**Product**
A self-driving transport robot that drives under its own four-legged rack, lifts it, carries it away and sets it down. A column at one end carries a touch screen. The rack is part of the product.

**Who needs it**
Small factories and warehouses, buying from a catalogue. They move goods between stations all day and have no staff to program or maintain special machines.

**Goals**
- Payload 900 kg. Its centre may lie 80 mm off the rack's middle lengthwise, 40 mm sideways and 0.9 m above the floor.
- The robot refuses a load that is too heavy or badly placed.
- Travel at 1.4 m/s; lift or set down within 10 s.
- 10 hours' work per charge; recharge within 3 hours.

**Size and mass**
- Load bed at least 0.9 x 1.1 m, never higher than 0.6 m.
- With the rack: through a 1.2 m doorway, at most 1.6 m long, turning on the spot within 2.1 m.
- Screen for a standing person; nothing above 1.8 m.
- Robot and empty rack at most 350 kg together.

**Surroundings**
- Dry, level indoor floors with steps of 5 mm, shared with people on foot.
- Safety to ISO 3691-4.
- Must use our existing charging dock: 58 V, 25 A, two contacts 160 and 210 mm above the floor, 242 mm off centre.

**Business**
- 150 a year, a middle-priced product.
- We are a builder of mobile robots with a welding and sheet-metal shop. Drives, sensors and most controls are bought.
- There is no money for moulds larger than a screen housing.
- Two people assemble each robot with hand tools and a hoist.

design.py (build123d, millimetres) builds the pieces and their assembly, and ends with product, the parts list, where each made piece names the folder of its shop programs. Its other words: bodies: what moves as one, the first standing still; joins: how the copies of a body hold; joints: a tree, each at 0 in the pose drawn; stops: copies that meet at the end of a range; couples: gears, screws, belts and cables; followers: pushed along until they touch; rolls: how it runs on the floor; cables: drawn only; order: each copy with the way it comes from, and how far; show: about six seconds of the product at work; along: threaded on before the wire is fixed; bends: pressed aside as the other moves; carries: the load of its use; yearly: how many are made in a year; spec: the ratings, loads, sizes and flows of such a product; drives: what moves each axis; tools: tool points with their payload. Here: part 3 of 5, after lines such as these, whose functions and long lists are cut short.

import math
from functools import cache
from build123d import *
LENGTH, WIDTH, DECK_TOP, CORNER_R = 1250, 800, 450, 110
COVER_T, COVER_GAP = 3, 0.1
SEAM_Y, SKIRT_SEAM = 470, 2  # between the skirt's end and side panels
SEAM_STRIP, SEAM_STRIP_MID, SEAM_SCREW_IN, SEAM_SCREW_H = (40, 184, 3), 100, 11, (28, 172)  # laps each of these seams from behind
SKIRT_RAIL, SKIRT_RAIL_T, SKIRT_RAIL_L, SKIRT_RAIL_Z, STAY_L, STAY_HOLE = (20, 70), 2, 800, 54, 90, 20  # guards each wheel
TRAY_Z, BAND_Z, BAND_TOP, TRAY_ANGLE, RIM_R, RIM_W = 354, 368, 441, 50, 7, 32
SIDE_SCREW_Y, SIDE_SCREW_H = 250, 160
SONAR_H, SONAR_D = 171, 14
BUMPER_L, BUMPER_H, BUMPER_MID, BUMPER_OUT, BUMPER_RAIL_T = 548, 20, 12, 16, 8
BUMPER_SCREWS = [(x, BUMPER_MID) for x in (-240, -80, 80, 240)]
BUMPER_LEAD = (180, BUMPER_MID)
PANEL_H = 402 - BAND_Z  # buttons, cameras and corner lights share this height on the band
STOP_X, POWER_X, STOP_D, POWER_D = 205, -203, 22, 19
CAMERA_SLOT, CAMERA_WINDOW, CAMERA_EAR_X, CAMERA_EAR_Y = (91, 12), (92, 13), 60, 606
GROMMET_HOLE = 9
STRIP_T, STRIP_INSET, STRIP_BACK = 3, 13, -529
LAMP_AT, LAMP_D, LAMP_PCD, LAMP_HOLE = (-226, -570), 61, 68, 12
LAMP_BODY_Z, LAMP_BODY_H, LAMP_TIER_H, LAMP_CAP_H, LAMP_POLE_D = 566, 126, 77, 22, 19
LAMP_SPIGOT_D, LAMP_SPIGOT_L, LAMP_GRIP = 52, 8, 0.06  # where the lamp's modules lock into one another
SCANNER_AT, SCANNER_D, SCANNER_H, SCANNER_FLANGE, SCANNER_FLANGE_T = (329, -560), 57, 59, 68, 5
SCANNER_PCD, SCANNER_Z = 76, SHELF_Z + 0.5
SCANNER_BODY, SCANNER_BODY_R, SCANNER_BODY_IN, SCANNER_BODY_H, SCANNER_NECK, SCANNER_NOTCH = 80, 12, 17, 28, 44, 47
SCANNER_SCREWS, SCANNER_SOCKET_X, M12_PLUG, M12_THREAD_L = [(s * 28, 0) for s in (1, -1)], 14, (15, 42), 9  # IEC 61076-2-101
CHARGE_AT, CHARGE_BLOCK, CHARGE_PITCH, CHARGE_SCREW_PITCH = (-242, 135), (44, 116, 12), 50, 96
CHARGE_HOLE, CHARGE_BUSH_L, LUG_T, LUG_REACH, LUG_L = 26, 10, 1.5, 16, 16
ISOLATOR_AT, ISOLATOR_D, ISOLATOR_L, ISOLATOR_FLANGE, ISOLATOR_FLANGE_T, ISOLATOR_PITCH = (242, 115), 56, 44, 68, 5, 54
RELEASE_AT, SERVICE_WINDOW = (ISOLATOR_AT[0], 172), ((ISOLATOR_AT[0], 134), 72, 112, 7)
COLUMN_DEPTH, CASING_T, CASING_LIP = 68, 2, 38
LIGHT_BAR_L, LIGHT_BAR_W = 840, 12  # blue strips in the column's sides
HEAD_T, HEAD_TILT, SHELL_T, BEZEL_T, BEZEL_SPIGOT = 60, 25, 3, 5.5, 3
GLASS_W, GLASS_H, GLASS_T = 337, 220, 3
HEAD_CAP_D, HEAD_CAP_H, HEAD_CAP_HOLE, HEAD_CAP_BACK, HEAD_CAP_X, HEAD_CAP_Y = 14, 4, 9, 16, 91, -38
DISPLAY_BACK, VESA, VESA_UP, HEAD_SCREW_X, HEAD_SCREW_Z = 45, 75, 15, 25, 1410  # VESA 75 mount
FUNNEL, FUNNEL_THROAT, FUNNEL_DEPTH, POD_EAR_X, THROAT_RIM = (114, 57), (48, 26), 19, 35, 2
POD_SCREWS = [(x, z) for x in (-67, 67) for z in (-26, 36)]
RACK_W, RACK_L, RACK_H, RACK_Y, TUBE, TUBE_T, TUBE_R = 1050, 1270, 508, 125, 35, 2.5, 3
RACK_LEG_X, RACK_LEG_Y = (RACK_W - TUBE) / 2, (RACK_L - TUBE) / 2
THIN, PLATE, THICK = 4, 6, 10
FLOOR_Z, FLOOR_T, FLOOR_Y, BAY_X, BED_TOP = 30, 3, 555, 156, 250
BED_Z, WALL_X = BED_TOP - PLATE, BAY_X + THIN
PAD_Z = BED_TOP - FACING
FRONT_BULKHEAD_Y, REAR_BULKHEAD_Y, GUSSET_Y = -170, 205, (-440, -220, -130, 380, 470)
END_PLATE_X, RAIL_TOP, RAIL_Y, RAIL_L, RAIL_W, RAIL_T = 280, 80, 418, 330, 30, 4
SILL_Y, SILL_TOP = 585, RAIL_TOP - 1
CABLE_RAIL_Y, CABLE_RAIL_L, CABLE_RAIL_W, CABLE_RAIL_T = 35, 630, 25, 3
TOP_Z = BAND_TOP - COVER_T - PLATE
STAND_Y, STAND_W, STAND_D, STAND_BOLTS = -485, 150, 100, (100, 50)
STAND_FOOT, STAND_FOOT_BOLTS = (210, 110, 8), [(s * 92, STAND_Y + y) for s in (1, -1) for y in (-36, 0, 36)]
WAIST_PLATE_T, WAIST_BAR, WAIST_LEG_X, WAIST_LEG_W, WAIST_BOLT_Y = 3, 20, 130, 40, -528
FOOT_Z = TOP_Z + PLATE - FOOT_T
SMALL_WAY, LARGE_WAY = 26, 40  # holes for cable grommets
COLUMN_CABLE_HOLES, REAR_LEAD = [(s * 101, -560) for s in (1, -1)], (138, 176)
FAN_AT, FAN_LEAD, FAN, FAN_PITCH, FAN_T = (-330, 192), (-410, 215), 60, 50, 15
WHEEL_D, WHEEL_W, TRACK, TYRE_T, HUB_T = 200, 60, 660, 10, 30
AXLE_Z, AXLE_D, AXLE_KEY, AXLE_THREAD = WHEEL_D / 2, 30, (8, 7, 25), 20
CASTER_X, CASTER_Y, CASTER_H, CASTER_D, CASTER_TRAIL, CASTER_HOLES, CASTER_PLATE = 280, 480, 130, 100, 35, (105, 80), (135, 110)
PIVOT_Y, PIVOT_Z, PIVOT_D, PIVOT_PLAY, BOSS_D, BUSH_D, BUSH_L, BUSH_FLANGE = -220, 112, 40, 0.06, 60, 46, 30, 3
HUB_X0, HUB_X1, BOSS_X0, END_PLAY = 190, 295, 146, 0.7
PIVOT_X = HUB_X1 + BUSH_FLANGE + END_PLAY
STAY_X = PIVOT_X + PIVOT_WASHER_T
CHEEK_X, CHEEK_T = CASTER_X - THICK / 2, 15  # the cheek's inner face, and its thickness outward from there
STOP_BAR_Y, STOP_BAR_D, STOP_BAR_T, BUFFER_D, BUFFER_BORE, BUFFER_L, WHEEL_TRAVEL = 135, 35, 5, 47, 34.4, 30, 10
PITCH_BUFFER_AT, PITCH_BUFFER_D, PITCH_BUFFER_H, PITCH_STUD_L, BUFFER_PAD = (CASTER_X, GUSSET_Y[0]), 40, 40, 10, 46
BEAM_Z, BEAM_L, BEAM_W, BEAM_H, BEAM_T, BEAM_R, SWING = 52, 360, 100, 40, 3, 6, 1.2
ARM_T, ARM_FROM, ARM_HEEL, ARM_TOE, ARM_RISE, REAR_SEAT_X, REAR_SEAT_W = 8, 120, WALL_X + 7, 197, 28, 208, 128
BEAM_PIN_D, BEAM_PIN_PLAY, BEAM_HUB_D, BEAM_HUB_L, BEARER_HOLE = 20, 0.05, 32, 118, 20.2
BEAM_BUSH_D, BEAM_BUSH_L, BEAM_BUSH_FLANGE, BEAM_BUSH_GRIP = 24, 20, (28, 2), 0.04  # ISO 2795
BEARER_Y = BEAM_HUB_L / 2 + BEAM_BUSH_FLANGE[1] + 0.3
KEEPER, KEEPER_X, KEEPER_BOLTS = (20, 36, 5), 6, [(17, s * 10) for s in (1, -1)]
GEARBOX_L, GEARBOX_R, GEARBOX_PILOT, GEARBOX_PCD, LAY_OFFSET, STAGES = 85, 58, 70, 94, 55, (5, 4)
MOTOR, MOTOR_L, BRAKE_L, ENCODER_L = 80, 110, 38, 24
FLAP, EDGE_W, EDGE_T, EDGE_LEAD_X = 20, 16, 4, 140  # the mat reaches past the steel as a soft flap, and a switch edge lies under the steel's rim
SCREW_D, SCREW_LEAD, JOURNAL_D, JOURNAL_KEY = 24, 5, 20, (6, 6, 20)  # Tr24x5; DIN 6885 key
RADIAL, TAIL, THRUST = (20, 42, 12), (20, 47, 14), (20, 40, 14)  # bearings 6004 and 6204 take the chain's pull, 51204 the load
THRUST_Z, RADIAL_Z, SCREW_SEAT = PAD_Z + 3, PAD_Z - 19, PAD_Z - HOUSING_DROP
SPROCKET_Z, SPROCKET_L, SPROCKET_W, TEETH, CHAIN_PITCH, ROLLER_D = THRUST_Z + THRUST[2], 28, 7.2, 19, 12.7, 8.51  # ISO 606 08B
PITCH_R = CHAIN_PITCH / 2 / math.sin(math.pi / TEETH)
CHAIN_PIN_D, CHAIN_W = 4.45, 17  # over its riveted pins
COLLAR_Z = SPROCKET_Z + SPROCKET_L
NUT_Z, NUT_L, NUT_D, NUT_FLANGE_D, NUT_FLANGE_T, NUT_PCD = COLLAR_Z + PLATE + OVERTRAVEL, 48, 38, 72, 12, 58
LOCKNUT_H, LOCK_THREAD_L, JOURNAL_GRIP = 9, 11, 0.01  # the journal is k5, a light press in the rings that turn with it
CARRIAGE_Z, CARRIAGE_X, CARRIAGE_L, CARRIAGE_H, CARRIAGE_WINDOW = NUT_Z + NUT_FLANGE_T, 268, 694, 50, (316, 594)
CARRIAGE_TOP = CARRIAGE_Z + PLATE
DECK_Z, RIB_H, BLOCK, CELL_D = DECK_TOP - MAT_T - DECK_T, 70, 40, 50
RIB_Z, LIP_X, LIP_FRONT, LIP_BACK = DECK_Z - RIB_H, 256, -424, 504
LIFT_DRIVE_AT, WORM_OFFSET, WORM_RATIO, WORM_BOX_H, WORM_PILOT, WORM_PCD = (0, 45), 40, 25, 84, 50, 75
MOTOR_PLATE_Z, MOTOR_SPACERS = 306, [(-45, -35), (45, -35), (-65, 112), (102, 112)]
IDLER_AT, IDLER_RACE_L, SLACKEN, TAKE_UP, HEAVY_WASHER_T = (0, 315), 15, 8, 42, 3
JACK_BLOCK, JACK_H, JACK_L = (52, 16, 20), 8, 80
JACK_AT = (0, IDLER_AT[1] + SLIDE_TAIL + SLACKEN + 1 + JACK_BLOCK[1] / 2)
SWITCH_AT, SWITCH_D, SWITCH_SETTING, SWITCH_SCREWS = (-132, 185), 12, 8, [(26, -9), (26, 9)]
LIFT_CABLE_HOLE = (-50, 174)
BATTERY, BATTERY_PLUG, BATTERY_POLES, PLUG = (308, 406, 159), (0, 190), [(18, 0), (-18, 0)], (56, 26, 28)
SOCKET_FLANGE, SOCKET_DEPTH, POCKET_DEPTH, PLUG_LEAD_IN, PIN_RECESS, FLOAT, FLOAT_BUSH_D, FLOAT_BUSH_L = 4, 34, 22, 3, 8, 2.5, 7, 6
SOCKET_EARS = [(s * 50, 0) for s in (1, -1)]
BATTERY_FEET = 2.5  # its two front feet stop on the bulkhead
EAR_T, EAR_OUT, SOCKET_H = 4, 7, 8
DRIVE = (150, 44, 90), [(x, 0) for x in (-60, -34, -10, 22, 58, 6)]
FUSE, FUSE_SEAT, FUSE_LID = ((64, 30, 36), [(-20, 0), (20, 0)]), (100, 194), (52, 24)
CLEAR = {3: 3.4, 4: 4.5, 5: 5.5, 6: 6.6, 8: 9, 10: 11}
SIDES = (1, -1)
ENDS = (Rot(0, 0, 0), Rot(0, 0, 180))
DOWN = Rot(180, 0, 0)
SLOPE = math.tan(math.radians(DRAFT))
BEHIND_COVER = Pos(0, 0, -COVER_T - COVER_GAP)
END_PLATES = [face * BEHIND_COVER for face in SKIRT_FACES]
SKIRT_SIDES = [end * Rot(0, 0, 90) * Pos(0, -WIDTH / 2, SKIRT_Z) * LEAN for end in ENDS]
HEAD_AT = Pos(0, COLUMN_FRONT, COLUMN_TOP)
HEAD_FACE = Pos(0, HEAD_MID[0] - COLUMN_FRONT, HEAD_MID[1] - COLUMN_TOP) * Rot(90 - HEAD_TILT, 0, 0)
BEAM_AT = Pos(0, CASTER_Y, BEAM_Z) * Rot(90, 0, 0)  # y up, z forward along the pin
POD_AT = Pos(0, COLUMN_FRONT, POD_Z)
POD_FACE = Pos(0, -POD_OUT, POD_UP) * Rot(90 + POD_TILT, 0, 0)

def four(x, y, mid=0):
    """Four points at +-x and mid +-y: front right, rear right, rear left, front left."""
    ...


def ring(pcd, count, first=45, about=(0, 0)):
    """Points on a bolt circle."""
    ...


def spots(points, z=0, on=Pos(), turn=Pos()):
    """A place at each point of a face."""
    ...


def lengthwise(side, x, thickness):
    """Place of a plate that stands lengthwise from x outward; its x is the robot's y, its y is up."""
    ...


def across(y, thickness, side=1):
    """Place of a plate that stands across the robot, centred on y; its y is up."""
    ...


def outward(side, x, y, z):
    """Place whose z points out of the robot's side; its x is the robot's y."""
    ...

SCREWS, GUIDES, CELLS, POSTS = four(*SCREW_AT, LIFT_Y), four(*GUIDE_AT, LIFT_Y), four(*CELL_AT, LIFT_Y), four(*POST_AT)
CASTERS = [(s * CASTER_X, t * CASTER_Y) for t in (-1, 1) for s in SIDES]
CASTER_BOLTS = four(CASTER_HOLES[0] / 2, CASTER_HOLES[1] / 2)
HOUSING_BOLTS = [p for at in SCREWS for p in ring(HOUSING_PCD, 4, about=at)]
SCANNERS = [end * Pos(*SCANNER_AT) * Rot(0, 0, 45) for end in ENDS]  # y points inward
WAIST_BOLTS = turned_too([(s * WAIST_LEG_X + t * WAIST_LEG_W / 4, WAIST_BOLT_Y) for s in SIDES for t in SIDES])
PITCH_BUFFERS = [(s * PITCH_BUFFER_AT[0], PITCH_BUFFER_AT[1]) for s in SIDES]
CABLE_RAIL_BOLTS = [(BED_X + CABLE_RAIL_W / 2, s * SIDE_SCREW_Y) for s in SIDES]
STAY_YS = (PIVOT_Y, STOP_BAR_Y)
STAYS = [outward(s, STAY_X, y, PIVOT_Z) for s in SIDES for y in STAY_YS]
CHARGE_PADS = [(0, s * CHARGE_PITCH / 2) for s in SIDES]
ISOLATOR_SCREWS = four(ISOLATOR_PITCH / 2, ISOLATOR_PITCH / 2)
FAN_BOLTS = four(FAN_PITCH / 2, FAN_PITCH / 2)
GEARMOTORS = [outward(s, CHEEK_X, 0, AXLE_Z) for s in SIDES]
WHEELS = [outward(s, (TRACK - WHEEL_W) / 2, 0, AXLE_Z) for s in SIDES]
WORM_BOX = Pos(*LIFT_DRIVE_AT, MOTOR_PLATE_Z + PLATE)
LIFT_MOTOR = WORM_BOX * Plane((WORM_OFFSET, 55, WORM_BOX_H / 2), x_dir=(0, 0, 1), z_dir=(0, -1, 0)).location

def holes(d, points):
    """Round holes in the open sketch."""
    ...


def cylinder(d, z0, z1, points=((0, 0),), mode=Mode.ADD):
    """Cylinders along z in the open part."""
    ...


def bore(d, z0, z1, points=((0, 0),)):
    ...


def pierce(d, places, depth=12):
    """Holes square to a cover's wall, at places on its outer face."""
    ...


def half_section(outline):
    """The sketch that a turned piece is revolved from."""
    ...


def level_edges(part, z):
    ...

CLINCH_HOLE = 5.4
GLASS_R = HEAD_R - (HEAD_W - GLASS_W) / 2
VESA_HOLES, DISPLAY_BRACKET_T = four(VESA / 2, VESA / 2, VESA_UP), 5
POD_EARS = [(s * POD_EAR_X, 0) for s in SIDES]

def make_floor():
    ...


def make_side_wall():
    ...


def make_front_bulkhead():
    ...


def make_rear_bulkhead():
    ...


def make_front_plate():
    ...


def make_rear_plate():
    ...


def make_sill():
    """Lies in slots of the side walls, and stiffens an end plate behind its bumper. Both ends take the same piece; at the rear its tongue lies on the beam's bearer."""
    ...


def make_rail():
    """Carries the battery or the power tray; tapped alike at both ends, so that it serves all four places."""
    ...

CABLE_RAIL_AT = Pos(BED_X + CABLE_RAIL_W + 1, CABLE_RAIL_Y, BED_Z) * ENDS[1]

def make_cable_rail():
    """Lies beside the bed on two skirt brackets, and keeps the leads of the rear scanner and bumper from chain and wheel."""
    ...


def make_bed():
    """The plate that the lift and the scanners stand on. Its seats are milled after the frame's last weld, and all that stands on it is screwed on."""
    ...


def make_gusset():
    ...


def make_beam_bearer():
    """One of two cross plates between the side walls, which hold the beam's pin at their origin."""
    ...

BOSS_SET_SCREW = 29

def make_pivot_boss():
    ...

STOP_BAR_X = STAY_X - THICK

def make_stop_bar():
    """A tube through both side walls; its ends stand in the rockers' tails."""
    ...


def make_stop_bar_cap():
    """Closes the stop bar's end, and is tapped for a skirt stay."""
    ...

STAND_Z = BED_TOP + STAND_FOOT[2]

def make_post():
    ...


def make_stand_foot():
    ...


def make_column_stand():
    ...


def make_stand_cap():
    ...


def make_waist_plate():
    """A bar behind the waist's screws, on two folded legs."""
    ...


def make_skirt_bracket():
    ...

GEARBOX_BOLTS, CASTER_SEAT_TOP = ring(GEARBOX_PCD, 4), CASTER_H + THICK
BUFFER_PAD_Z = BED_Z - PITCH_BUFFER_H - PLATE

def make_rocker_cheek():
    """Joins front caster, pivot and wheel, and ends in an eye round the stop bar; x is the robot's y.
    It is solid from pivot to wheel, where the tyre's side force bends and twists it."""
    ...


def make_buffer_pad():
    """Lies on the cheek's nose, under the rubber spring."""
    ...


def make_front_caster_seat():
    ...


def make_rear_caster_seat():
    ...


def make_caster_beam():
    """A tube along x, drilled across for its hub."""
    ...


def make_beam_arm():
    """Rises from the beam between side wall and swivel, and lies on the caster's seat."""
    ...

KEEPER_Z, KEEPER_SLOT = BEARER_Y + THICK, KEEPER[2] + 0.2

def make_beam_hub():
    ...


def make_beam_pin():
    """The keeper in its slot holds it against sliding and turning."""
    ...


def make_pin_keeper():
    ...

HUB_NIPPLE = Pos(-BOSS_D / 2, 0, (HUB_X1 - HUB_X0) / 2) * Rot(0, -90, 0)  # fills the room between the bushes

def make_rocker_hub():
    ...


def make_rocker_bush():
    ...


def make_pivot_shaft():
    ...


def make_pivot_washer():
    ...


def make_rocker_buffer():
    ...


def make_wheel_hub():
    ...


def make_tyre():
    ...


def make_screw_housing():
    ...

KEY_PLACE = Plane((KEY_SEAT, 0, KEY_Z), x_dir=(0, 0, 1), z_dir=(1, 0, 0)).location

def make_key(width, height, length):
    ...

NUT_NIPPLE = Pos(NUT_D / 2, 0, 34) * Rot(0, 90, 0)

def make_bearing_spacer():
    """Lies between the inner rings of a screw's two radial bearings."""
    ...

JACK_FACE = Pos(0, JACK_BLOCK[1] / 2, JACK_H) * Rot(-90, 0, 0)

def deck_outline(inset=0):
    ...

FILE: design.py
RAIL_BACK_T, RAIL_LIP_T, RAIL_MOUTH = 2, 1.5, 12
BUMPER_RAIL = [(BUMPER_MID + s * y, z) for s in SIDES for y, z in
               [(BUMPER_H / 2, 0), (BUMPER_H / 2, BUMPER_RAIL_T), (RAIL_MOUTH / 2, BUMPER_RAIL_T), (RAIL_MOUTH / 2, BUMPER_RAIL_T - RAIL_LIP_T),
                (BUMPER_H / 2 - RAIL_BACK_T, BUMPER_RAIL_T - RAIL_LIP_T), (BUMPER_H / 2 - RAIL_BACK_T, RAIL_BACK_T)][::s]]


@cache
def make_bumper_rail():
    """An extruded C on the frame's end plate, into which the switch edge is clipped."""
    with BuildPart() as profile:
        with BuildSketch(Plane.YZ):
            Polygon(*BUMPER_RAIL, align=None)
        extrude(amount=BUMPER_L / 2, both=True)
        bore(CLEAR[4], -1, RAIL_BACK_T, BUMPER_SCREWS)
        bore(GROMMET_HOLE, -1, RAIL_BACK_T, [BUMPER_LEAD])
    return profile.part


# ================================================================ bought: fasteners and bearings
def hexagon(flats, z0, z1, mode=Mode.ADD):
    """A hexagon along z in the open part."""
    with BuildSketch(Plane.XY.offset(z0)) as section:
        RegularPolygon(flats / 2, 6, major_radius=False)
    extrude(section.sketch, z1 - z0, mode=mode)


def socket_screw(outline, key, top, depth):
    with BuildPart() as screw:
        revolve(half_section(outline), Axis.Z)
        hexagon(key, top - depth, top, Mode.SUBTRACT)
    return screw.part


@cache
def make_cap_screw(d, length):
    head, key = {3: (5.5, 2.5), 4: (7, 3), 5: (8.5, 4), 6: (10, 5), 8: (13, 6), 10: (16, 8)}[d]
    return socket_screw([(0, -length), (d, -length, 0.06 * d), (d, 0), (head, 0), (head, d, 0.1 * d), (0, d)], key, d, 0.55 * d)


@cache
def make_button_screw(d, length):
    head, key = {3: (5.7, 2), 4: (7.6, 2.5), 5: (9.5, 3), 10: (17.5, 6)}[d]
    dome = [(head, 0), (head, 0.08 * d), (0.9 * head, 0.22 * d), (0.7 * head, 0.42 * d), (0.42 * head, 0.55 * d), (0, 0.55 * d)]
    return socket_screw([(0, -length), (d, -length, 0.1 * d), (d, 0), *dome], key, 0.55 * d, 0.33 * d)


@cache
def make_sunk_screw(d, length):
    return socket_screw([(0, -length), (d, -length, 0.1 * d), (d, -0.62 * d), (2.24 * d, 0), (0, 0)], {6: 4, 10: 6}[d], 0, 0.4 * d)


@cache
def make_set_screw(d, length):
    return socket_screw([(0, -length), (d, -length, 0.6), (d, 0), (0, 0)], d / 2, 0, d / 2)


@cache
def make_tapping_screw(d, length):
    return socket_screw([(0, -length), (0.2 * d, -length), (d, 0.8 * d - length), (d, 0), (1.85 * d, 0), (1.85 * d, 0.8 * d, 0.5), (0, 0.8 * d)], 1.3, 0.8 * d, 1)


@cache
def make_nut(d, flats, height):
    with BuildPart() as nut:
        hexagon(flats, 0, height)
        bore(d, 0, height)
    return nut.part


@cache
def make_jack_screw():
    """ISO 4017 M8."""
    with BuildPart() as screw:
        hexagon(13, 0, 5.3)
        revolve(half_section([(0, -JACK_L), (8, -JACK_L, 0.6), (8, 0), (0, 0)]), Axis.Z)
    return screw.part


NIPPLE_THREAD_L = 5.5


@cache
def make_grease_nipple():
    """DIN 71412 A M6."""
    with BuildPart() as nipple:
        hexagon(7, 0, 3)
        revolve(half_section([(0, -NIPPLE_THREAD_L), (6, -NIPPLE_THREAD_L, 0.5), (6, 3), (4.6, 4.5), (6.5, 6.5), (4.4, 9), (0, 9)]), Axis.Z)
    return nipple.part


@cache
def make_beam_bush():
    """Its flange stands on z = 0."""
    (flange, t), seat, eye = BEAM_BUSH_FLANGE, BEAM_BUSH_D + BEAM_BUSH_GRIP, BEAM_PIN_D + BEAM_BUSH_GRIP
    return revolved([(seat, t - BEAM_BUSH_L, 0.4), (seat, 0), (flange, 0), (flange, t), (eye, t, 0.4), (eye, t - BEAM_BUSH_L, 0.4)])


@cache
def make_wheel_nut():
    """ISO 10511 M20x1.5."""
    with BuildPart() as nut:
        hexagon(30, 0, 18)
        revolve(half_section([(AXLE_THREAD, 18), (28, 18), (28, 24, 2), (AXLE_THREAD, 24)]), Axis.Z)
        bore(AXLE_THREAD, 0, 18)
    return nut.part


@cache
def make_ring(outside, inside, z0, z1):
    """A washer, a bearing's ring or a threaded insert."""
    with BuildPart() as part:
        cylinder(outside, z0, z1)
        bore(inside, z0, z1)
    return part.part


@cache
def make_clinch_nut():
    with BuildPart() as nut:
        cylinder(7.9, 0, 2)
        cylinder(CLINCH_HOLE, -0.9, 0)
        bore(4, -0.9, 2)
    return nut.part


STUD_L = 6


@cache
def make_pillar(d, length):
    """Hexagon spacer, tapped at z = 0, with a stud at its other end."""
    with BuildPart() as pillar:
        hexagon(d + 3, 0, length)
        cylinder(d, length, length + STUD_L - 1)
        bore(d, 0, min(length - 2, 10))
    return pillar.part


STAY_THREAD_L = 18

@cache
def make_skirt_stay():
    """Hexagon spacer M10, its stud under z = 0."""
    with BuildPart() as stay:
        hexagon(17, 0, STAY_L)
        revolve(half_section([(0, -STAY_THREAD_L), (10, -STAY_THREAD_L, 0.6), (10, 0), (0, 0)]), Axis.Z)
        bore(10, STAY_L - STAY_THREAD_L, STAY_L)
    return stay.part


@cache
def make_pitch_buffer():
    """It hangs under z = 0 by its stud."""
    return revolved([(0, -PITCH_BUFFER_H), (PITCH_BUFFER_D, -PITCH_BUFFER_H, 2), (PITCH_BUFFER_D, 0), (8, 0), (8, PITCH_STUD_L, 0.6), (0, PITCH_STUD_L)])


@cache
def make_locknut():
    """KMK 4, its narrow face on z = 0."""
    with BuildPart() as nut:
        revolve(half_section([(20, 0), (26, 0), (32, 1.7), (32, LOCKNUT_H), (20, LOCKNUT_H)]), Axis.Z)
        with PolarLocations(16, 4):
            Box(4, 4, 2 * LOCKNUT_H, mode=Mode.SUBTRACT)
    return nut.part


# ================================================================ bought: motors, gearboxes, casters and chain
MOTOR_SHAFT_D, RUN = 19, 0.1
MOTOR_PLUGS = [-75, 14 - MOTOR_L - BRAKE_L]  # power and feedback, on the motor's +y side


@cache
def make_motor():
    """80 mm servo motor behind z = 0."""
    with BuildPart() as motor:
        with BuildSketch() as section:
            Rectangle(MOTOR, MOTOR)
            chamfer(section.vertices(), 11)
        extrude(amount=-MOTOR_L)
        with BuildSketch():
            RectangleRounded(MOTOR, MOTOR, 6)
        extrude(amount=-10)
        with Locations((0, MOTOR / 2, MOTOR_PLUGS[0])):
            Box(26, 32, 24)
        bore(MOTOR_SHAFT_D + RUN, -MOTOR_L, 0)
        bore(46, 14 - MOTOR_L, -16)
    return motor.part


@cache
def make_brake():
    with BuildPart() as brake:
        cylinder(MOTOR - 4, -MOTOR_L - BRAKE_L, -MOTOR_L)
        with Locations((0, MOTOR / 2, MOTOR_PLUGS[1])):
            Box(22, 32, 20)
        bore(MOTOR_SHAFT_D + RUN, -MOTOR_L - BRAKE_L, -MOTOR_L)
    return brake.part


@cache
def make_encoder():
    back = -MOTOR_L - BRAKE_L
    with BuildPart() as encoder:
        revolve(half_section([(MOTOR - 12, back), (MOTOR - 12, back - ENCODER_L, 4), (0, back - ENCODER_L), (0, back - 14), (24, back - 14), (24, back)]), Axis.Z)
    return encoder.part


@cache
def make_rotor(gear_d, gear_from, gear_to):
    """Rotor and shaft, with the pinion or worm on it at its pitch diameter."""
    with BuildPart() as rotor:
        cylinder(MOTOR_SHAFT_D, -MOTOR_L - BRAKE_L - 10, gear_from)
        cylinder(45, 14.2 - MOTOR_L, -16.2)
        cylinder(gear_d, gear_from, gear_to)
    return rotor.part


# the wheel gearbox lies behind its mounting face z = 0; its gears are drawn at their pitch diameters
PINIONS = [2 * LAY_OFFSET / (ratio + 1) for ratio in STAGES]
GEARS = [2 * LAY_OFFSET - d for d in PINIONS]
STAGE_Z = [(-72, -56), (-50, -24)]
WHEEL_SEAT = (TRACK - WHEEL_W) / 2 - CHEEK_X
AXLE_KEY_PLACE = Plane((AXLE_D / 2 - 4, 0, WHEEL_SEAT + HUB_T / 2), x_dir=(0, 0, 1), z_dir=(1, 0, 0)).location
AXLE_END = WHEEL_SEAT + HUB_T + 29
LAY_AT = [(-LAY_OFFSET, 0)]


@cache
def make_gearbox():
    with BuildPart() as housing:
        with BuildSketch():
            with Locations((-LAY_OFFSET / 2, 0)):
                SlotCenterToCenter(LAY_OFFSET, 2 * GEARBOX_R)
        extrude(amount=-GEARBOX_L)
        cylinder(GEARBOX_PILOT, 0, THICK + 6)
        bore(GEARS[0] + 3, STAGE_Z[0][0] - 0.2, STAGE_Z[1][1] + 0.2, [(0, 0), *LAY_AT])
        bore(40 + RUN, STAGE_Z[1][1], THICK + 6)
        bore(15 + RUN, 4 - GEARBOX_L, -12, LAY_AT)
        bore(MOTOR_SHAFT_D + RUN, -GEARBOX_L, STAGE_Z[0][0])
        bore(8, -18, 0, GEARBOX_BOLTS)
    return housing.part


@cache
def make_layshaft():
    with BuildPart() as shaft:
        cylinder(15, 4.2 - GEARBOX_L, -12.2)
        cylinder(GEARS[0] - 0.4, *STAGE_Z[0])
        cylinder(PINIONS[1], STAGE_Z[0][1], STAGE_Z[1][1])
    return shaft.part


@cache
def make_axle():
    with BuildPart() as shaft:
        revolve(half_section([(0, STAGE_Z[1][0]), (GEARS[1] - 0.4, STAGE_Z[1][0]), (GEARS[1] - 0.4, STAGE_Z[1][1]), (40, STAGE_Z[1][1]), (40, WHEEL_SEAT),
                              (AXLE_D - 0.02, WHEEL_SEAT), (AXLE_D - 0.02, WHEEL_SEAT + HUB_T - 1, 0.5), (AXLE_THREAD, WHEEL_SEAT + HUB_T - 1),
                              (AXLE_THREAD, AXLE_END, 1), (0, AXLE_END)]), Axis.Z)
        add(AXLE_KEY_PLACE * make_key(*AXLE_KEY), mode=Mode.SUBTRACT)
    return shaft.part


WORM_D = 24
WORM_BOX_Z, WORM_END = MOTOR_PLATE_Z + PLATE, SPROCKET_Z - LOCK_THREAD_L


@cache
def make_worm_box():
    """Stands on z = 0, with its output shaft pointing down."""
    with BuildPart() as housing:
        with BuildSketch():
            with Locations((15, 0)):
                RectangleRounded(130, 110, 10)
        extrude(amount=WORM_BOX_H)
        cylinder(WORM_PILOT, -PLATE, 0)
        bore(2 * WORM_OFFSET - WORM_D + 3, 29.8, 54.2)
        bore(25 + RUN, -PLATE, WORM_BOX_H - 8)
        with Locations(WORM_BOX.inverse() * LIFT_MOTOR):
            bore(MOTOR_SHAFT_D + RUN, 0, 30)
            bore(WORM_D + 2, 29.8, 82)
        bore(6, 0, 14, ring(WORM_PCD, 4))
    return housing.part


@cache
def make_worm_wheel():
    """The worm gearbox's wheel and output shaft, which ends like a lift screw."""
    wheel = 2 * WORM_OFFSET - WORM_D - 0.4
    with BuildPart() as shaft:
        revolve(half_section([(0, WORM_END), (JOURNAL_D, WORM_END, 1), (JOURNAL_D, COLLAR_Z), (25, COLLAR_Z), (25, WORM_BOX_Z + 30),
                              (wheel, WORM_BOX_Z + 30), (wheel, WORM_BOX_Z + 54), (25, WORM_BOX_Z + 54), (25, WORM_BOX_Z + WORM_BOX_H - 9),
                              (0, WORM_BOX_Z + WORM_BOX_H - 9)]), Axis.Z)
        add(KEY_PLACE * make_key(*JOURNAL_KEY), mode=Mode.SUBTRACT)
    return shaft.part


def toothed_disc():
    """ISO 606 08B, 19 teeth."""
    with BuildSketch() as disc:
        Circle(PITCH_R + 2.4)
        with PolarLocations(PITCH_R, TEETH):
            Circle(ROLLER_D / 2 + 0.1, mode=Mode.SUBTRACT)
            with Locations((2.2, 0)):
                Trapezoid(12.6, 4.4, 64, rotation=90, mode=Mode.SUBTRACT)
    return disc.sketch


@cache
def make_sprocket():
    with BuildPart() as sprocket:
        extrude(Pos(0, 0, SPROCKET_L) * toothed_disc(), -SPROCKET_W)
        cylinder(60, 0, SPROCKET_L)
        revolve(half_section([(0, 0), (JOURNAL_D + 0.03, 0), (JOURNAL_D + 0.03, SPROCKET_L - 1), (JOURNAL_D + 2, SPROCKET_L), (0, SPROCKET_L)]), Axis.Z, mode=Mode.SUBTRACT)
        Box(JOURNAL_D / 2 + 2.8, JOURNAL_KEY[0], SPROCKET_L, align=(Align.MIN, Align.CENTER, Align.MIN), mode=Mode.SUBTRACT)
    return sprocket.part


@cache
def make_idler():
    with BuildPart() as idler:
        extrude(Pos(0, 0, IDLER_RACE_L / 2) * toothed_disc(), SPROCKET_W / 2, both=True)
        cylinder(44, 1.5, IDLER_RACE_L - 1.5)
        bore(26 + RUN, 0, IDLER_RACE_L)
    return idler.part


# the chain's way round: each wheel's centre, and 1 if the wheel lies inside the loop
CHAIN_WHEELS = [(SCREWS[0], 1), (SCREWS[1], 1), (IDLER_AT, -1), (SCREWS[2], 1), (SCREWS[3], 1), (LIFT_DRIVE_AT, -1)]


def chain_spans(grow):
    """The chain's straight runs, this far outside its pitch line."""
    spans = []
    for (a, s), (b, t) in zip(CHAIN_WHEELS, CHAIN_WHEELS[1:] + CHAIN_WHEELS[:1]):
        a, b = Vector(a), Vector(b)
        way = (b - a).normalized().rotate(Axis.Z, math.degrees(math.asin((s - t) * PITCH_R / (b - a).length)))
        out = way.rotate(Axis.Z, -90)
        spans.append((a + out * (s * PITCH_R + grow), b + out * (t * PITCH_R + grow)))
    return spans


def chain_loop(grow):
    spans = chain_spans(grow)
    with BuildSketch() as loop:
        with BuildLine():
            for (a, b), (c, _) in zip(spans, spans[1:] + spans[:1]):
                Line(a, b)
                TangentArc(b, c, tangent=b - a)
        make_face()
    return loop.sketch


@cache
def make_chain():
    """Its link plates are drawn as two bands, the ends of its pins as a ridge on each, and its rollers on the free runs only."""
    inside = SPROCKET_W / 2 + 0.3
    rollers = [a + (b - a).normalized() * (24 + k * CHAIN_PITCH) for a, b in chain_spans(0) for k in range(int(((b - a).length - 48) / CHAIN_PITCH) + 1)]
    with BuildPart() as chain:
        for half, height in ((5.9, 3.2), (CHAIN_PIN_D / 2, CHAIN_W / 2 - inside)):
            with BuildSketch(mode=Mode.PRIVATE) as band:
                add(chain_loop(half))
                add(chain_loop(-half), mode=Mode.SUBTRACT)
            for s in SIDES:
                extrude(Pos(0, 0, s * inside) * band.sketch, height, dir=(0, 0, s))
        cylinder(ROLLER_D, -inside, inside, [(p.X, p.Y) for p in rollers])
    return chain.part


CASTER_PLATE_T, RACE_D = 6, 84


@cache
def make_caster_plate():
    """Top plate and upper race, under z = 0."""
    with BuildPart() as plate:
        with BuildSketch():
            RectangleRounded(*CASTER_PLATE, 10)
            holes(CLEAR[10], CASTER_BOLTS)
        extrude(amount=-CASTER_PLATE_T)
        cylinder(RACE_D, -12, -CASTER_PLATE_T)
        cylinder(24, -20, -12)
        cylinder(34, -24, -20)
    return plate.part


@cache
def make_caster_fork():
    """Lower race, and the leg between the twin wheels."""
    axle = (CASTER_TRAIL, CASTER_D / 2 - CASTER_H)
    with BuildPart() as fork:
        cylinder(RACE_D, -27, -12.1)
        with BuildSketch(Plane.YZ):
            Polygon((-32, -27), (axle[0] - 16, axle[1] - 10), (axle[0] + 19, axle[1]), (38, -27), align=None)
            with Locations(axle):
                Circle(20)
            holes(20 + RUN, [axle])
        extrude(amount=9, both=True)
        bore(24 + RUN, -20, -12)
        bore(34.4, -24.2, -19.9)
    return fork.part


@cache
def make_caster_wheels():
    with BuildPart() as wheels:
        half = [(20, 9.2), (40, 9.2), (40, 11), (CASTER_D, 11, 3), (CASTER_D, 39, 3), (76, 39), (72, 33), (36, 33), (34, 39), (0, 39)]
        revolve(half_section(half + [(d, -z, *edge) for d, z, *edge in half[::-1]]), Axis.Z)
    return wheels.part


# ================================================================ bought: electrics
@cache
def make_load_cell():
    height = RIB_Z - CARRIAGE_TOP
    with BuildPart() as cell:
        revolve(half_section([(0, 0), (CELL_D, 0, 1), (CELL_D, height - 8, 3), (BLOCK - 2, height - 8), (BLOCK - 2, height), (0, height)]), Axis.Z)
        bore(8, 0, 16)
        bore(8, height - 18, height)
    return cell.part


def make_cased(kind, fins=0):
    """A cased unit with a fixing ear at each end and its sockets on top."""
    (length, width, height), sockets = kind
    with BuildPart() as unit:
        with BuildSketch():
            RectangleRounded(length, width, 3)
        extrude(amount=height)
        with BuildSketch():
            RectangleRounded(length + 4 * EAR_OUT - 2, 18, 4)
            holes(CLEAR[4], [(s * (length / 2 + EAR_OUT), 0) for s in SIDES])
        extrude(amount=EAR_T)
        with Locations(*spots(sockets, height)):
            Box(14, 12, 2 * SOCKET_H)
        if fins:
            with Locations((0, -width / 2, height / 2), (0, width / 2, height / 2)), GridLocations((length - 14) / fins, 0, fins, 1):
                Box((length - 14) / fins / 2, 8, height - 10, mode=Mode.SUBTRACT)
    return unit.part


@cache
def make_main_fuse():
    """Its lid looks through the bulkhead into the battery's bay, so the fuse is changed with the pack drawn out."""
    with BuildPart() as holder:
        add(make_cased(FUSE))
        with BuildSketch():
            RectangleRounded(*FUSE_LID, 4)
        extrude(amount=-THIN)
    return holder.part


@cache
def make_battery():
    """Its plug points to -y. It is drawn out by the grip in its rear face; once it tips, the two lugs on its top catch
    in the bed's last window, until it is lifted level by the grip over its middle."""
    width, length, height = BATTERY
    plug = Pos(BATTERY_PLUG[0], 0, BATTERY_PLUG[1] - RAIL_TOP) * Rot(90, 0, 0)
    with BuildPart() as pack:
        Box(width, length, height, align=(Align.CENTER, Align.MIN, Align.MIN))
        fillet(pack.edges().filter_by(Axis.Y), 4)
        with Locations(plug):
            Box(*PLUG, align=(Align.CENTER, Align.CENTER, Align.MIN))
        chamfer(pack.faces().sort_by(Axis.Y)[0].edges(), PLUG_LEAD_IN)
        with Locations(*[(s * 130, 0, height / 2) for s in SIDES]):
            Box(24, 2 * BATTERY_FEET, 100)
        pierce(8, spots(BATTERY_POLES, PLUG[2], plug), 32)
        with Locations(*[(s * 80, 12, height) for s in SIDES]):
            Box(40, 16, 6)
        for grip in (Pos(0, length, height / 2), Pos(0, length / 2, height) * Rot(90, 0, 0)):
            with Locations(grip):
                Box(130, 70, 70, mode=Mode.SUBTRACT)
                with Locations((0, -9, 0)):
                    Cylinder(7, 130, rotation=(0, 90, 0))
    return pack.part


@cache
def make_battery_socket():
    pocket = (PLUG[0] + 0.4, PLUG[1] + 0.4)
    with BuildPart() as socket:
        with BuildSketch():
            RectangleRounded(122, 44, 5)
            holes(FLOAT_BUSH_D + 2 * FLOAT, SOCKET_EARS)
        extrude(amount=SOCKET_FLANGE)
        Box(72, 40, SOCKET_DEPTH, align=(Align.CENTER, Align.CENTER, Align.MIN))
        Box(*pocket, 2 * POCKET_DEPTH, mode=Mode.SUBTRACT)
        with BuildSketch():
            Rectangle(*[side + 2 * PLUG_LEAD_IN for side in pocket])
        extrude(amount=PLUG_LEAD_IN, taper=45, mode=Mode.SUBTRACT)
        bore(8, 0, SOCKET_DEPTH, BATTERY_POLES)
    return socket.part


@cache
def make_float_bush():
    """Screwed tight to the bulkhead, it leaves the socket's flange free to slide under its collar."""
    collar, under = FLOAT_BUSH_D + 4 * FLOAT + 3, SOCKET_FLANGE + 0.2
    return revolved([(4.2, 0), (FLOAT_BUSH_D, 0), (FLOAT_BUSH_D, under), (collar, under), (collar, FLOAT_BUSH_L), (4.2, FLOAT_BUSH_L)])


@cache
def make_battery_contact():
    return revolved([(0, PIN_RECESS), (8, PIN_RECESS, 1.5), (8, SOCKET_DEPTH), (0, SOCKET_DEPTH)])


@cache
def make_charge_lug():
    """An angled ring lug; its barrel stands along z."""
    with BuildPart() as lug:
        with BuildSketch():
            Circle(7)
            with Locations((0, LUG_REACH / 2)):
                SlotCenterToCenter(LUG_REACH, 8, rotation=90)
            holes(8.4, [(0, 0)])
        extrude(amount=-LUG_T)
        cylinder(7, -LUG_L, 0, [(0, LUG_REACH)])
    return lug.part


ISOLATOR_SPINDLE = [(0, 0), (12, 0), (12, -8), (20, -8), (20, -14), (0, -14)]


@cache
def make_isolator():
    with BuildPart() as isolator:
        with BuildSketch():
            RectangleRounded(ISOLATOR_FLANGE, ISOLATOR_FLANGE, 5)
            holes(CLEAR[4], ISOLATOR_SCREWS)
        extrude(amount=ISOLATOR_FLANGE_T)
        cylinder(ISOLATOR_D, -ISOLATOR_L, 0)
        add(Pos(0, 0, ISOLATOR_FLANGE_T) * revolved(ISOLATOR_SPINDLE), mode=Mode.SUBTRACT)
    return isolator.part


@cache
def make_isolator_handle():
    """With an eye for a padlock."""
    with BuildPart() as handle:
        cylinder(52, 0, 8)
        revolve(half_section(ISOLATOR_SPINDLE), Axis.Z)
        with BuildSketch():
            SlotOverall(48, 12, rotation=90)
        extrude(amount=26)
        pierce(8, [Pos(0, 14, 17) * Rot(0, 90, 0)], 14)
    return handle.part


@cache
def make_release_switch():
    with BuildPart() as switch:
        revolve(half_section([*SWITCH_BARREL, (20, 10), (20, 18, 1), (0, 18)]), Axis.Z)
        with Locations((0, 0, 18)):
            Box(2.5, 9, 16, mode=Mode.SUBTRACT)
    return switch.part


@cache
def make_deck_edge():
    """A ribbon switch, made up as a frame; it hangs under z = 0."""
    with BuildPart() as edge:
        with BuildSketch():
            add(deck_outline(FLAP))
            add(deck_outline(FLAP + EDGE_W), mode=Mode.SUBTRACT)
        extrude(amount=-EDGE_T)
    return edge.part


@cache
def make_fan():
    with BuildPart() as fan:
        with BuildSketch():
            RectangleRounded(FAN, FAN, 4)
            holes(FAN - 4, [(0, 0)])
            holes(CLEAR[4], FAN_BOLTS)
            Circle(13)
            with PolarLocations(20, 7):
                Rectangle(20, 3, rotation=25)
        extrude(amount=FAN_T)
    return fan.part


SCANNER_SOCKETS = [Pos(s * SCANNER_SOCKET_X, SCANNER_BODY_IN + SCANNER_BODY / 2, PAD_Z + SCANNER_BODY_H / 2) * Rot(-90, 0, 0) for s in SIDES]  # field outputs, Ethernet
SCANNER_TAP = 10


@cache
def make_scanner():
    """Its neck passes the notch in the shelf, and its hood looks out of the waist. The four screws in the hood's flange are its own."""
    with BuildPart() as scanner:
        with BuildSketch(Plane.XY.offset(PAD_Z)), Locations((0, SCANNER_BODY_IN)):
            RectangleRounded(SCANNER_BODY, SCANNER_BODY, SCANNER_BODY_R)
        extrude(amount=SCANNER_BODY_H)
        chamfer(level_edges(scanner, PAD_Z + SCANNER_BODY_H), 2)
        cylinder(SCANNER_NECK, PAD_Z, SCANNER_Z)
        with BuildSketch(Plane.XY.offset(SCANNER_Z)):
            RectangleRounded(SCANNER_FLANGE, SCANNER_FLANGE, 2)
        extrude(amount=SCANNER_FLANGE_T)
        with Locations(*spots(ring(SCANNER_PCD, 4), SCANNER_Z + SCANNER_FLANGE_T)):
            add(make_button_screw(4, 4))
        revolve(Pos(0, 0, SCANNER_Z) * half_section([(0, 4), (SCANNER_D, 4), (41, SCANNER_H, 1.5), (0, SCANNER_H)]), Axis.Z)
        bore(5, PAD_Z, PAD_Z + SCANNER_TAP, SCANNER_SCREWS)
        pierce(12, SCANNER_SOCKETS, 2 * M12_THREAD_L + 2)
    return scanner.part


@cache
def make_scanner_plug():
    d, length = M12_PLUG
    return revolved([(0, -M12_THREAD_L), (12, -M12_THREAD_L, 0.5), (12, 0), (d, 0), (d, 12), (d - 2, 13), (d - 2, length - 12), (8, length), (0, length)])


CAMERA_BACK = 28


@cache
def make_camera():
    """Looks to -y through the band's slot; its ears hang under two spacers."""
    ear = LENGTH / 2 - PANEL_H * SLOPE - CAMERA_EAR_Y
    with BuildPart() as camera:
        with BuildSketch(Plane.XZ.offset(-0.5)):
            SlotOverall(*CAMERA_SLOT)
        extrude(amount=-4)
        with BuildSketch(Plane.XZ.offset(-4.5)):
            SlotOverall(100, 25)
        extrude(amount=4.5 - CAMERA_BACK)
        with BuildSketch():
            with Locations((0, ear)):
                RectangleRounded(2 * CAMERA_EAR_X + 12, 12, 3)
            holes(CLEAR[3], [(s * CAMERA_EAR_X, ear) for s in SIDES])
        extrude(amount=-2)
        pierce(8, spots([(x, 0) for x in (-32, -12, 14, 32)], on=Rot(90, 0, 0)), 3)
    return camera.part


@cache
def make_pod_camera():
    with BuildPart() as camera:
        with BuildSketch():
            RectangleRounded(58, 30, 4)
        extrude(amount=-15)
        with BuildSketch():
            RectangleRounded(2 * POD_EAR_X + 8, 10, 3)
            holes(2.4, POD_EARS)
        extrude(amount=-2)
    return camera.part


@cache
def make_display():
    """Black cover glass with the 10.1 inch panel and its computer bonded behind it."""
    with BuildPart() as display:
        with BuildSketch():
            RectangleRounded(GLASS_W, GLASS_H, GLASS_R)
        extrude(amount=-GLASS_T)
        with BuildSketch():
            RectangleRounded(236, 150, 6)
        extrude(amount=-16)
        with BuildSketch():
            with Locations((0, VESA_UP)):
                RectangleRounded(160, 104, 6)
        extrude(amount=-DISPLAY_BACK)
        bore(4, -DISPLAY_BACK, 8 - DISPLAY_BACK, VESA_HOLES)
    return display.part


@cache
def make_speaker():
    with BuildPart() as speaker:
        with BuildSketch():
            RectangleRounded(90, 30, 6)
        extrude(amount=-11)
        with BuildSketch():
            SlotOverall(62, 18)
        extrude(amount=-3, mode=Mode.SUBTRACT)
    return speaker.part


@cache
def make_light_bar():
    with BuildPart() as bar:
        with BuildSketch():
            SlotOverall(LIGHT_BAR_L, LIGHT_BAR_W, rotation=90)
        extrude(amount=-CASING_T)
        with BuildSketch(Plane.XY.offset(-CASING_T)):
            RectangleRounded(LIGHT_BAR_W + 12, LIGHT_BAR_L + 12, 3)
        extrude(amount=-6)
    return bar.part


def revolved(outline):
    with BuildPart() as part:
        revolve(half_section(outline), Axis.Z)
    return part.part


SWITCH_L = 46
SWITCH_BARREL = [(0, -SWITCH_L), (STOP_D - 2, -SWITCH_L), (STOP_D - 2, -18), (STOP_D, -18), (STOP_D, 0), (30, 0), (30, 10, 1)]


@cache
def make_stop_switch():
    return revolved([*SWITCH_BARREL, (16, 10), (16, 20), (0, 20)])


@cache
def make_stop_mushroom():
    with BuildPart() as mushroom:
        with BuildSketch(Plane.XZ):
            with BuildLine():
                Polyline((0, 35), (0, 20), (24, 20), (24, 27))
                RadiusArc((24, 27), (0, 35), -40)
            make_face()
        revolve(axis=Axis.Z)
    return mushroom.part


@cache
def make_power_button():
    with BuildPart() as button:
        revolve(half_section([(0, -30), (POWER_D - 2, -30), (POWER_D - 2, -14), (POWER_D, -14), (POWER_D, 0), (14, 0), (14, 7, 1), (0, 7)]), Axis.Z)
        with BuildSketch():
            RegularPolygon(11, 6, major_radius=False, rotation=30)
        extrude(amount=4)
    return button.part


@cache
def make_sonar():
    return revolved([(0, -34), (SONAR_D, -34), (SONAR_D, 0), (17, 0), (17, 1.5, 0.6), (12, 1.5), (12, 1), (0, 1)])


@cache
def make_limit_switch():
    face = SWITCH_AT[0] + CARRIAGE_WINDOW[0] / 2 - 2
    return revolved([(0, -22), (SWITCH_D, -22), (SWITCH_D, face, 0.5), (0, face)])


@cache
def make_blanking_plug():
    return revolved([(0, -5), (LAMP_HOLE + 0.6, -5, 1), (LAMP_HOLE + 0.6, 0), (16, 0), (16, 1.5, 1), (0, 1.5)])


@cache
def make_head_cap():
    return revolved([(0, -SHELL_T - 2), (HEAD_CAP_HOLE + 0.6, -SHELL_T - 2, 1), (HEAD_CAP_HOLE + 0.6, 0), (HEAD_CAP_D, 0), (HEAD_CAP_D, HEAD_CAP_H, 1.5), (0, HEAD_CAP_H)])


@cache
def make_grommet(hole, length):
    """A rubber bush, pushed into its hole up to its collar."""
    return revolved([(hole - 4, -length), (hole + 0.6, -length, 0.8), (hole + 0.6, 0), (hole + 4, 0), (hole + 4, 2, 0.8), (hole - 4, 2)])


BARB_H = 2


@cache
def make_bumper():
    """Rubber switch edge; its barbed foot clips into the rail."""
    nose, lip = BUMPER_MID, BUMPER_RAIL_T - RAIL_LIP_T
    with BuildPart() as edge:
        with BuildSketch(Plane.YZ) as section:
            with Locations((nose, BUMPER_RAIL_T)):
                Rectangle(BUMPER_H, BUMPER_OUT - BUMPER_RAIL_T, align=(Align.CENTER, Align.MIN))
            fillet(section.vertices().group_by(Axis.Y)[-1], 6)
            with Locations((nose, lip)):
                Rectangle(RAIL_MOUTH - 0.4, RAIL_LIP_T, align=(Align.CENTER, Align.MIN))
                Trapezoid(RAIL_MOUTH + 1.6, BARB_H, 60, rotation=180, align=(Align.CENTER, Align.MIN))
        extrude(amount=BUMPER_L / 2, both=True)
    return edge.part


LAMP_FOOT_T, LAMP_STEM_L = 5, LAMP_BODY_Z - BAND_TOP - STRIP_T + LAMP_SPIGOT_L


def lamp_spigot(z):
    return [(LAMP_SPIGOT_D, z), (LAMP_SPIGOT_D, z + LAMP_SPIGOT_L), (0, z + LAMP_SPIGOT_L)]


def lamp_recess(d):
    return [(0, LAMP_SPIGOT_L), (d - LAMP_GRIP, LAMP_SPIGOT_L), (d - LAMP_GRIP, 0)]


@cache
def make_lamp_stem():
    with BuildPart() as stem:
        revolve(half_section([(LAMP_HOLE, 0), (78, 0), (78, LAMP_FOOT_T), (56, LAMP_FOOT_T), (52, 11), (34, 16), (28, 28), (LAMP_POLE_D, 30),
                              (LAMP_POLE_D, LAMP_STEM_L), (LAMP_HOLE, LAMP_STEM_L)]), Axis.Z)
        cylinder(20, 0, LAMP_FOOT_T, ring(LAMP_PCD, 3, 270))
        bore(CLEAR[4], 0, LAMP_FOOT_T, ring(LAMP_PCD, 3, 270))
    return stem.part


@cache
def make_lamp_base():
    """White base with the buzzer's two grilles."""
    with BuildPart() as base:
        revolve(half_section([*lamp_recess(LAMP_POLE_D), (LAMP_D, 0, 2), (LAMP_D, LAMP_BODY_H), *lamp_spigot(LAMP_BODY_H)]), Axis.Z)
        with Locations(*[Rot(0, 0, s * 24) * Pos(0, -LAMP_D / 2, LAMP_BODY_H - 12 - 5 * k) for s in SIDES for k in range(6)]):
            Box(17, 6, 2, mode=Mode.SUBTRACT)
    return base.part


@cache
def make_lamp_tier():
    """A coloured lens with fine ribs round it."""
    ribs = [p for z in range(8, LAMP_TIER_H - 6, 7) for p in ((LAMP_D, z - 1.5), (LAMP_D - 0.4, z), (LAMP_D, z + 1.5))]
    return revolved([*lamp_recess(LAMP_SPIGOT_D), (LAMP_D, 0), *ribs, (LAMP_D, LAMP_TIER_H), *lamp_spigot(LAMP_TIER_H)])


@cache
def make_lamp_cap():
    with BuildPart() as cap:
        cylinder(LAMP_D, 0, LAMP_CAP_H)
        fillet(cap.edges().sort_by(Axis.Z)[-1], 9)
        bore(LAMP_SPIGOT_D - LAMP_GRIP, 0, LAMP_SPIGOT_L)
    return cap.part


@cache
def make_antenna():
    return revolved([(0, 0), (10, 0), (10, 18), (8, 22), (7, 70, 2), (0, 70)])


# ================================================================ places of the smaller parts
WHEEL_MOTORS = [box * Pos(0, 0, -GEARBOX_L) * ENDS[k] for k, box in enumerate(GEARMOTORS)]
WHEEL_PINION = (PINIONS[0], STAGE_Z[0][0] + GEARBOX_L, STAGE_Z[0][1] + GEARBOX_L)
BOSSES = [outward(s, BOSS_X0, PIVOT_Y, PIVOT_Z) * Rot(0, 0, -90 * s) for s in SIDES]
CASTER_TOPS = spots(CASTERS, CASTER_H)
ROCKER_HUBS = [outward(s, HUB_X0, PIVOT_Y, PIVOT_Z) for s in SIDES]
SCREW_AXES = [Pos(x, y) * ENDS[x > 0] for x, y in SCREWS]  # x points inward, and so do the nuts' grease nipples
SPROCKETS = SCREW_AXES + [Pos(*LIFT_DRIVE_AT)]
NIPPLES = [p * Pos(0, 0, NUT_Z) * NUT_NIPPLE for p in SCREW_AXES] + [p * HUB_NIPPLE for p in ROCKER_HUBS]
JACK = Pos(*JACK_AT, BED_TOP) * JACK_FACE
FANS = [outward(s, WALL_X, *FAN_AT) for s in SIDES]
SMALL_GROMMETS = [outward(s, WALL_X, *FAN_LEAD) for s in SIDES] + spots(COLUMN_CABLE_HOLES, TOP_Z, turn=DOWN)
LARGE_GROMMETS = [outward(s, WALL_X, *REAR_LEAD) for s in SIDES] + [Pos(*LIFT_CABLE_HOLE, BED_TOP)]
SWITCH_BRACKET_AT = Pos(*SWITCH_AT, BED_TOP)
BATTERY_SOCKET_AT = Pos(BATTERY_PLUG[0], REAR_BULKHEAD_Y - THIN / 2, BATTERY_PLUG[1]) * Rot(90, 0, 0)
REAR_PLATE_AT = END_PLATES[1]
CHARGE_BLOCK_AT, ISOLATOR, RELEASE = spots([CHARGE_AT, ISOLATOR_AT, RELEASE_AT], on=REAR_PLATE_AT)
M8_WASHER_T, M8_NUT_H = 1.6, 6.8
PAD_NUT_Z = -CHARGE_BUSH_L - M8_WASHER_T  # each lug is clamped between two nuts, with no plastic in the joint
LUGS = spots(CHARGE_PADS, PAD_NUT_Z - M8_NUT_H, CHARGE_BLOCK_AT)
DISPLAY_AT, FUNNEL_AT = HEAD_AT * HEAD_FACE, POD_AT * POD_FACE
POD_SEATS = spots(POD_SCREWS, on=POD_AT * Rot(90, 0, 0), turn=DOWN)
STRIP_TOP, LAMP_TIER_Z = BAND_TOP + STRIP_T, LAMP_BODY_Z + LAMP_BODY_H
RACK_TOP = Pos(0, RACK_Y, RACK_H - TUBE / 2)
RACK_LEGS = four(RACK_LEG_X, RACK_LEG_Y, RACK_Y)
RIB_YS = [LIP_FRONT + THIN / 2, CELLS[0][1] + (BLOCK + THIN) / 2, CELLS[1][1] - (BLOCK + THIN) / 2, LIP_BACK - THIN / 2]
INSIDE_COVER = Pos(0, 0, -COVER_T) * DOWN
SCANNER_PLUGS = [scanner * p for scanner in SCANNERS for p in SCANNER_SOCKETS]
# front right, front left, rear left, rear right; x points to the side panel
SEAM_STRIPS = [end * side * Pos(-s * SEAM_Y, SEAM_STRIP_MID) * BEHIND_COVER * ENDS[s < 0] for end in ENDS for s, side in zip(SIDES, SKIRT_SIDES)]
SKIRT_RAILS = [Pos(s * (STAY_X + STAY_L + SKIRT_RAIL_T), sum(STAY_YS) / 2, SKIRT_RAIL_Z) * ENDS[s > 0] for s in SIDES]
SERVO_DRIVE = make_cased(DRIVE, 10)

if __name__ == "__main__":
    assembly = Compound(children=[
        Pos(0, 0, FLOOR_Z) * make_floor(),  # Floor-1

        *[lengthwise(s, BAY_X, THIN) * make_side_wall() for s in SIDES],  # Side wall
        across(FRONT_BULKHEAD_Y, THIN) * make_front_bulkhead(),  # Front bulkhead-1
        across(REAR_BULKHEAD_Y, THIN) * make_rear_bulkhead(),  # Rear bulkhead-1
        *[end * Pos(BAY_X, s * RAIL_Y, RAIL_TOP) * Rot(0, 180, 0) * make_rail() for end in ENDS for s in SIDES],  # Rail
        *[end * Pos(0, 0, SILL_TOP - THIN) * make_sill() for end in ENDS],  # Sill
        *[p * make_pivot_boss() for p in BOSSES],  # Pivot boss
        outward(1, 0, STOP_BAR_Y, PIVOT_Z) * make_stop_bar(),  # Stop bar-1
        *[outward(s, STOP_BAR_X, STOP_BAR_Y, PIVOT_Z) * make_stop_bar_cap() for s in SIDES],  # Stop bar cap
        *[BEAM_AT * Pos(0, 0, z) * make_beam_bearer() for z in (BEARER_Y, -BEARER_Y - THICK)],  # Beam bearer
        *[Pos(s * WALL_X, 0, BED_Z) * across(y, THIN, s) * make_gusset() for s in SIDES for y in GUSSET_Y],  # Gusset
        END_PLATES[0] * make_front_plate(),  # Front plate-1
        REAR_PLATE_AT * make_rear_plate(),  # Rear plate-1
        Pos(0, 0, BED_Z) * make_bed(),  # Bed-1
        *[end * Pos(0, s * SIDE_SCREW_Y) * make_skirt_bracket() for end in ENDS for s in SIDES],  # Skirt bracket
        *[p * make_post() for p in spots(POSTS, BED_TOP)],  # Post
        *[p * DOWN * make_cap_screw(6, 20) for p in spots(POSTS, BED_Z)],  # Post screw
        Pos(0, 0, BED_TOP) * make_stand_foot(),  # Stand foot-1
        Pos(0, STAND_Y, STAND_Z) * make_column_stand(),  # Column stand-1
        Pos(0, 0, FOOT_Z - THICK) * make_stand_cap(),  # Stand cap-1
        *[p * make_cap_screw(6, 16) for p in spots(STAND_FOOT_BOLTS, STAND_Z)],  # Stand screw
        *[end * make_waist_plate() for end in ENDS],  # Waist plate
        *[p * make_cap_screw(5, 8) for p in spots(WAIST_BOLTS, BED_TOP + WAIST_PLATE_T)],  # Waist plate screw
        CABLE_RAIL_AT * make_cable_rail(),  # Cable rail-1
        *[p * make_button_screw(4, 8) for p in spots(CABLE_RAIL_BOLTS, BED_Z + CABLE_RAIL_T)],  # Cable rail screw
        *[p * make_grommet(SMALL_WAY, PLATE) for p in SMALL_GROMMETS],  # Small grommet
        *[p * make_grommet(LARGE_WAY, PLATE) for p in LARGE_GROMMETS],  # Large grommet

        outward(1, 0, PIVOT_Y, PIVOT_Z) * make_pivot_shaft(),  # Pivot shaft-1
        *[p * Pos((PIVOT_D - PIVOT_PLAY) / 2 + 10, 0, BOSS_SET_SCREW) * Rot(0, 90, 0) * make_set_screw(8, 10) for p in BOSSES],  # Shaft set screw
        *[outward(s, CASTER_X - BUFFER_L / 2, STOP_BAR_Y, PIVOT_Z) * make_rocker_buffer() for s in SIDES],  # Rocker buffer
        *[outward(s, PIVOT_X, PIVOT_Y, PIVOT_Z) * make_pivot_washer() for s in SIDES],  # Pivot washer
        *[p * make_skirt_stay() for p in STAYS],  # Skirt stay
        *[p * make_pitch_buffer() for p in spots(PITCH_BUFFERS, BED_Z)],  # Pitch buffer
        *[lengthwise(s, CHEEK_X, CHEEK_T) * make_rocker_cheek() for s in SIDES],  # Rocker cheek
        *[p * make_buffer_pad() for p in spots(PITCH_BUFFERS, BUFFER_PAD_Z)],  # Buffer pad
        *[p * make_rocker_hub() for p in ROCKER_HUBS],  # Rocker hub
        *[p * make_front_caster_seat() for p in CASTER_TOPS[:2]],  # Front caster seat
        *[outward(s, x, PIVOT_Y, PIVOT_Z) * turn * make_rocker_bush() for s in SIDES for x, turn in ((HUB_X0, DOWN), (HUB_X1, Pos()))],  # Rocker bush
        *[p * make_gearbox() for p in GEARMOTORS],  # Wheel gearbox
        *[p * make_axle() for p in GEARMOTORS],  # Wheel axle
        *[p * Pos(*LAY_AT[0]) * make_layshaft() for p in GEARMOTORS],  # Wheel layshaft
        *[p * make_motor() for p in WHEEL_MOTORS],  # Wheel motor
        *[p * make_rotor(*WHEEL_PINION) for p in WHEEL_MOTORS],  # Wheel rotor
        *[p * make_brake() for p in WHEEL_MOTORS],  # Wheel brake
        *[p * make_encoder() for p in WHEEL_MOTORS],  # Wheel encoder
        *[p * make_cap_screw(8, 30) for box in GEARMOTORS for p in spots(GEARBOX_BOLTS, CHEEK_T, box)],  # Gearbox screw
        *[p * AXLE_KEY_PLACE * make_key(*AXLE_KEY) for p in GEARMOTORS],  # Wheel key
        *[p * make_wheel_hub() for p in WHEELS],  # Wheel hub
        *[p * make_tyre() for p in WHEELS],  # Tyre
        *[p * Pos(0, 0, HUB_T) * make_ring(37, 21, 0, 3) for p in WHEELS],  # Wheel washer
        *[p * Pos(0, 0, HUB_T + 3) * make_wheel_nut() for p in WHEELS],  # Wheel nut
        Pos(0, CASTER_Y, BEAM_Z) * make_caster_beam(),  # Caster beam-1
        BEAM_AT * make_beam_hub(),  # Beam hub-1
        *[across(CASTER_Y - t * (BEAM_W + ARM_T) / 2, ARM_T, s) * make_beam_arm() for s in SIDES for t in SIDES],  # Beam arm
        *[p * end * make_rear_caster_seat() for p, end in zip(CASTER_TOPS[2:], ENDS)],  # Rear caster seat
        *[BEAM_AT * turn * Pos(0, 0, BEAM_HUB_L / 2) * make_beam_bush() for turn in (Pos(), DOWN)],  # Beam bush
        BEAM_AT * make_beam_pin(),  # Beam pin-1
        BEAM_AT * Pos(0, 0, KEEPER_Z) * make_pin_keeper(),  # Pin keeper-1
        *[p * make_cap_screw(6, 12) for p in spots(KEEPER_BOLTS, KEEPER_Z + KEEPER[2], BEAM_AT)],  # Keeper screw
        *[p * make_caster_plate() for p in CASTER_TOPS],  # Caster plate
        *[p * make_caster_fork() for p in CASTER_TOPS],  # Caster fork
        *[outward(1, x, y + CASTER_TRAIL, CASTER_D / 2) * make_caster_wheels() for x, y in CASTERS],  # Caster wheel
        *[p * make_cap_screw(10, 16) for top in CASTER_TOPS for p in spots(CASTER_BOLTS, -CASTER_PLATE_T, top, DOWN)],  # Caster screw

        *[p * make_screw_housing() for p in spots(SCREWS, PAD_Z)],  # Screw housing
        *[p * make_cap_screw(6, 16) for p in spots(HOUSING_BOLTS, PAD_Z + THICK)],  # Housing screw
        *[p * make_ring(RADIAL[1], 27.1, 0, RADIAL[2]) for p in spots(SCREWS, RADIAL_Z)],  # Radial bearing outer
        *[p * make_ring(27, RADIAL[0], 0, RADIAL[2]) for p in spots(SCREWS, RADIAL_Z)],  # Radial bearing inner
        *[p * make_bearing_spacer() for p in spots(SCREWS, SCREW_SEAT + TAIL[2])],  # Bearing spacer
        *[p * make_ring(TAIL[1], 28.7, 0, TAIL[2]) for p in spots(SCREWS, SCREW_SEAT)],  # Tail bearing outer
        *[p * make_ring(28.6, TAIL[0], 0, TAIL[2]) for p in spots(SCREWS, SCREW_SEAT)],  # Tail bearing inner
        *[p * make_ring(THRUST[1], THRUST[0] + 2, 0, 9.4) for p in spots(SCREWS, THRUST_Z)],  # Thrust bearing seat
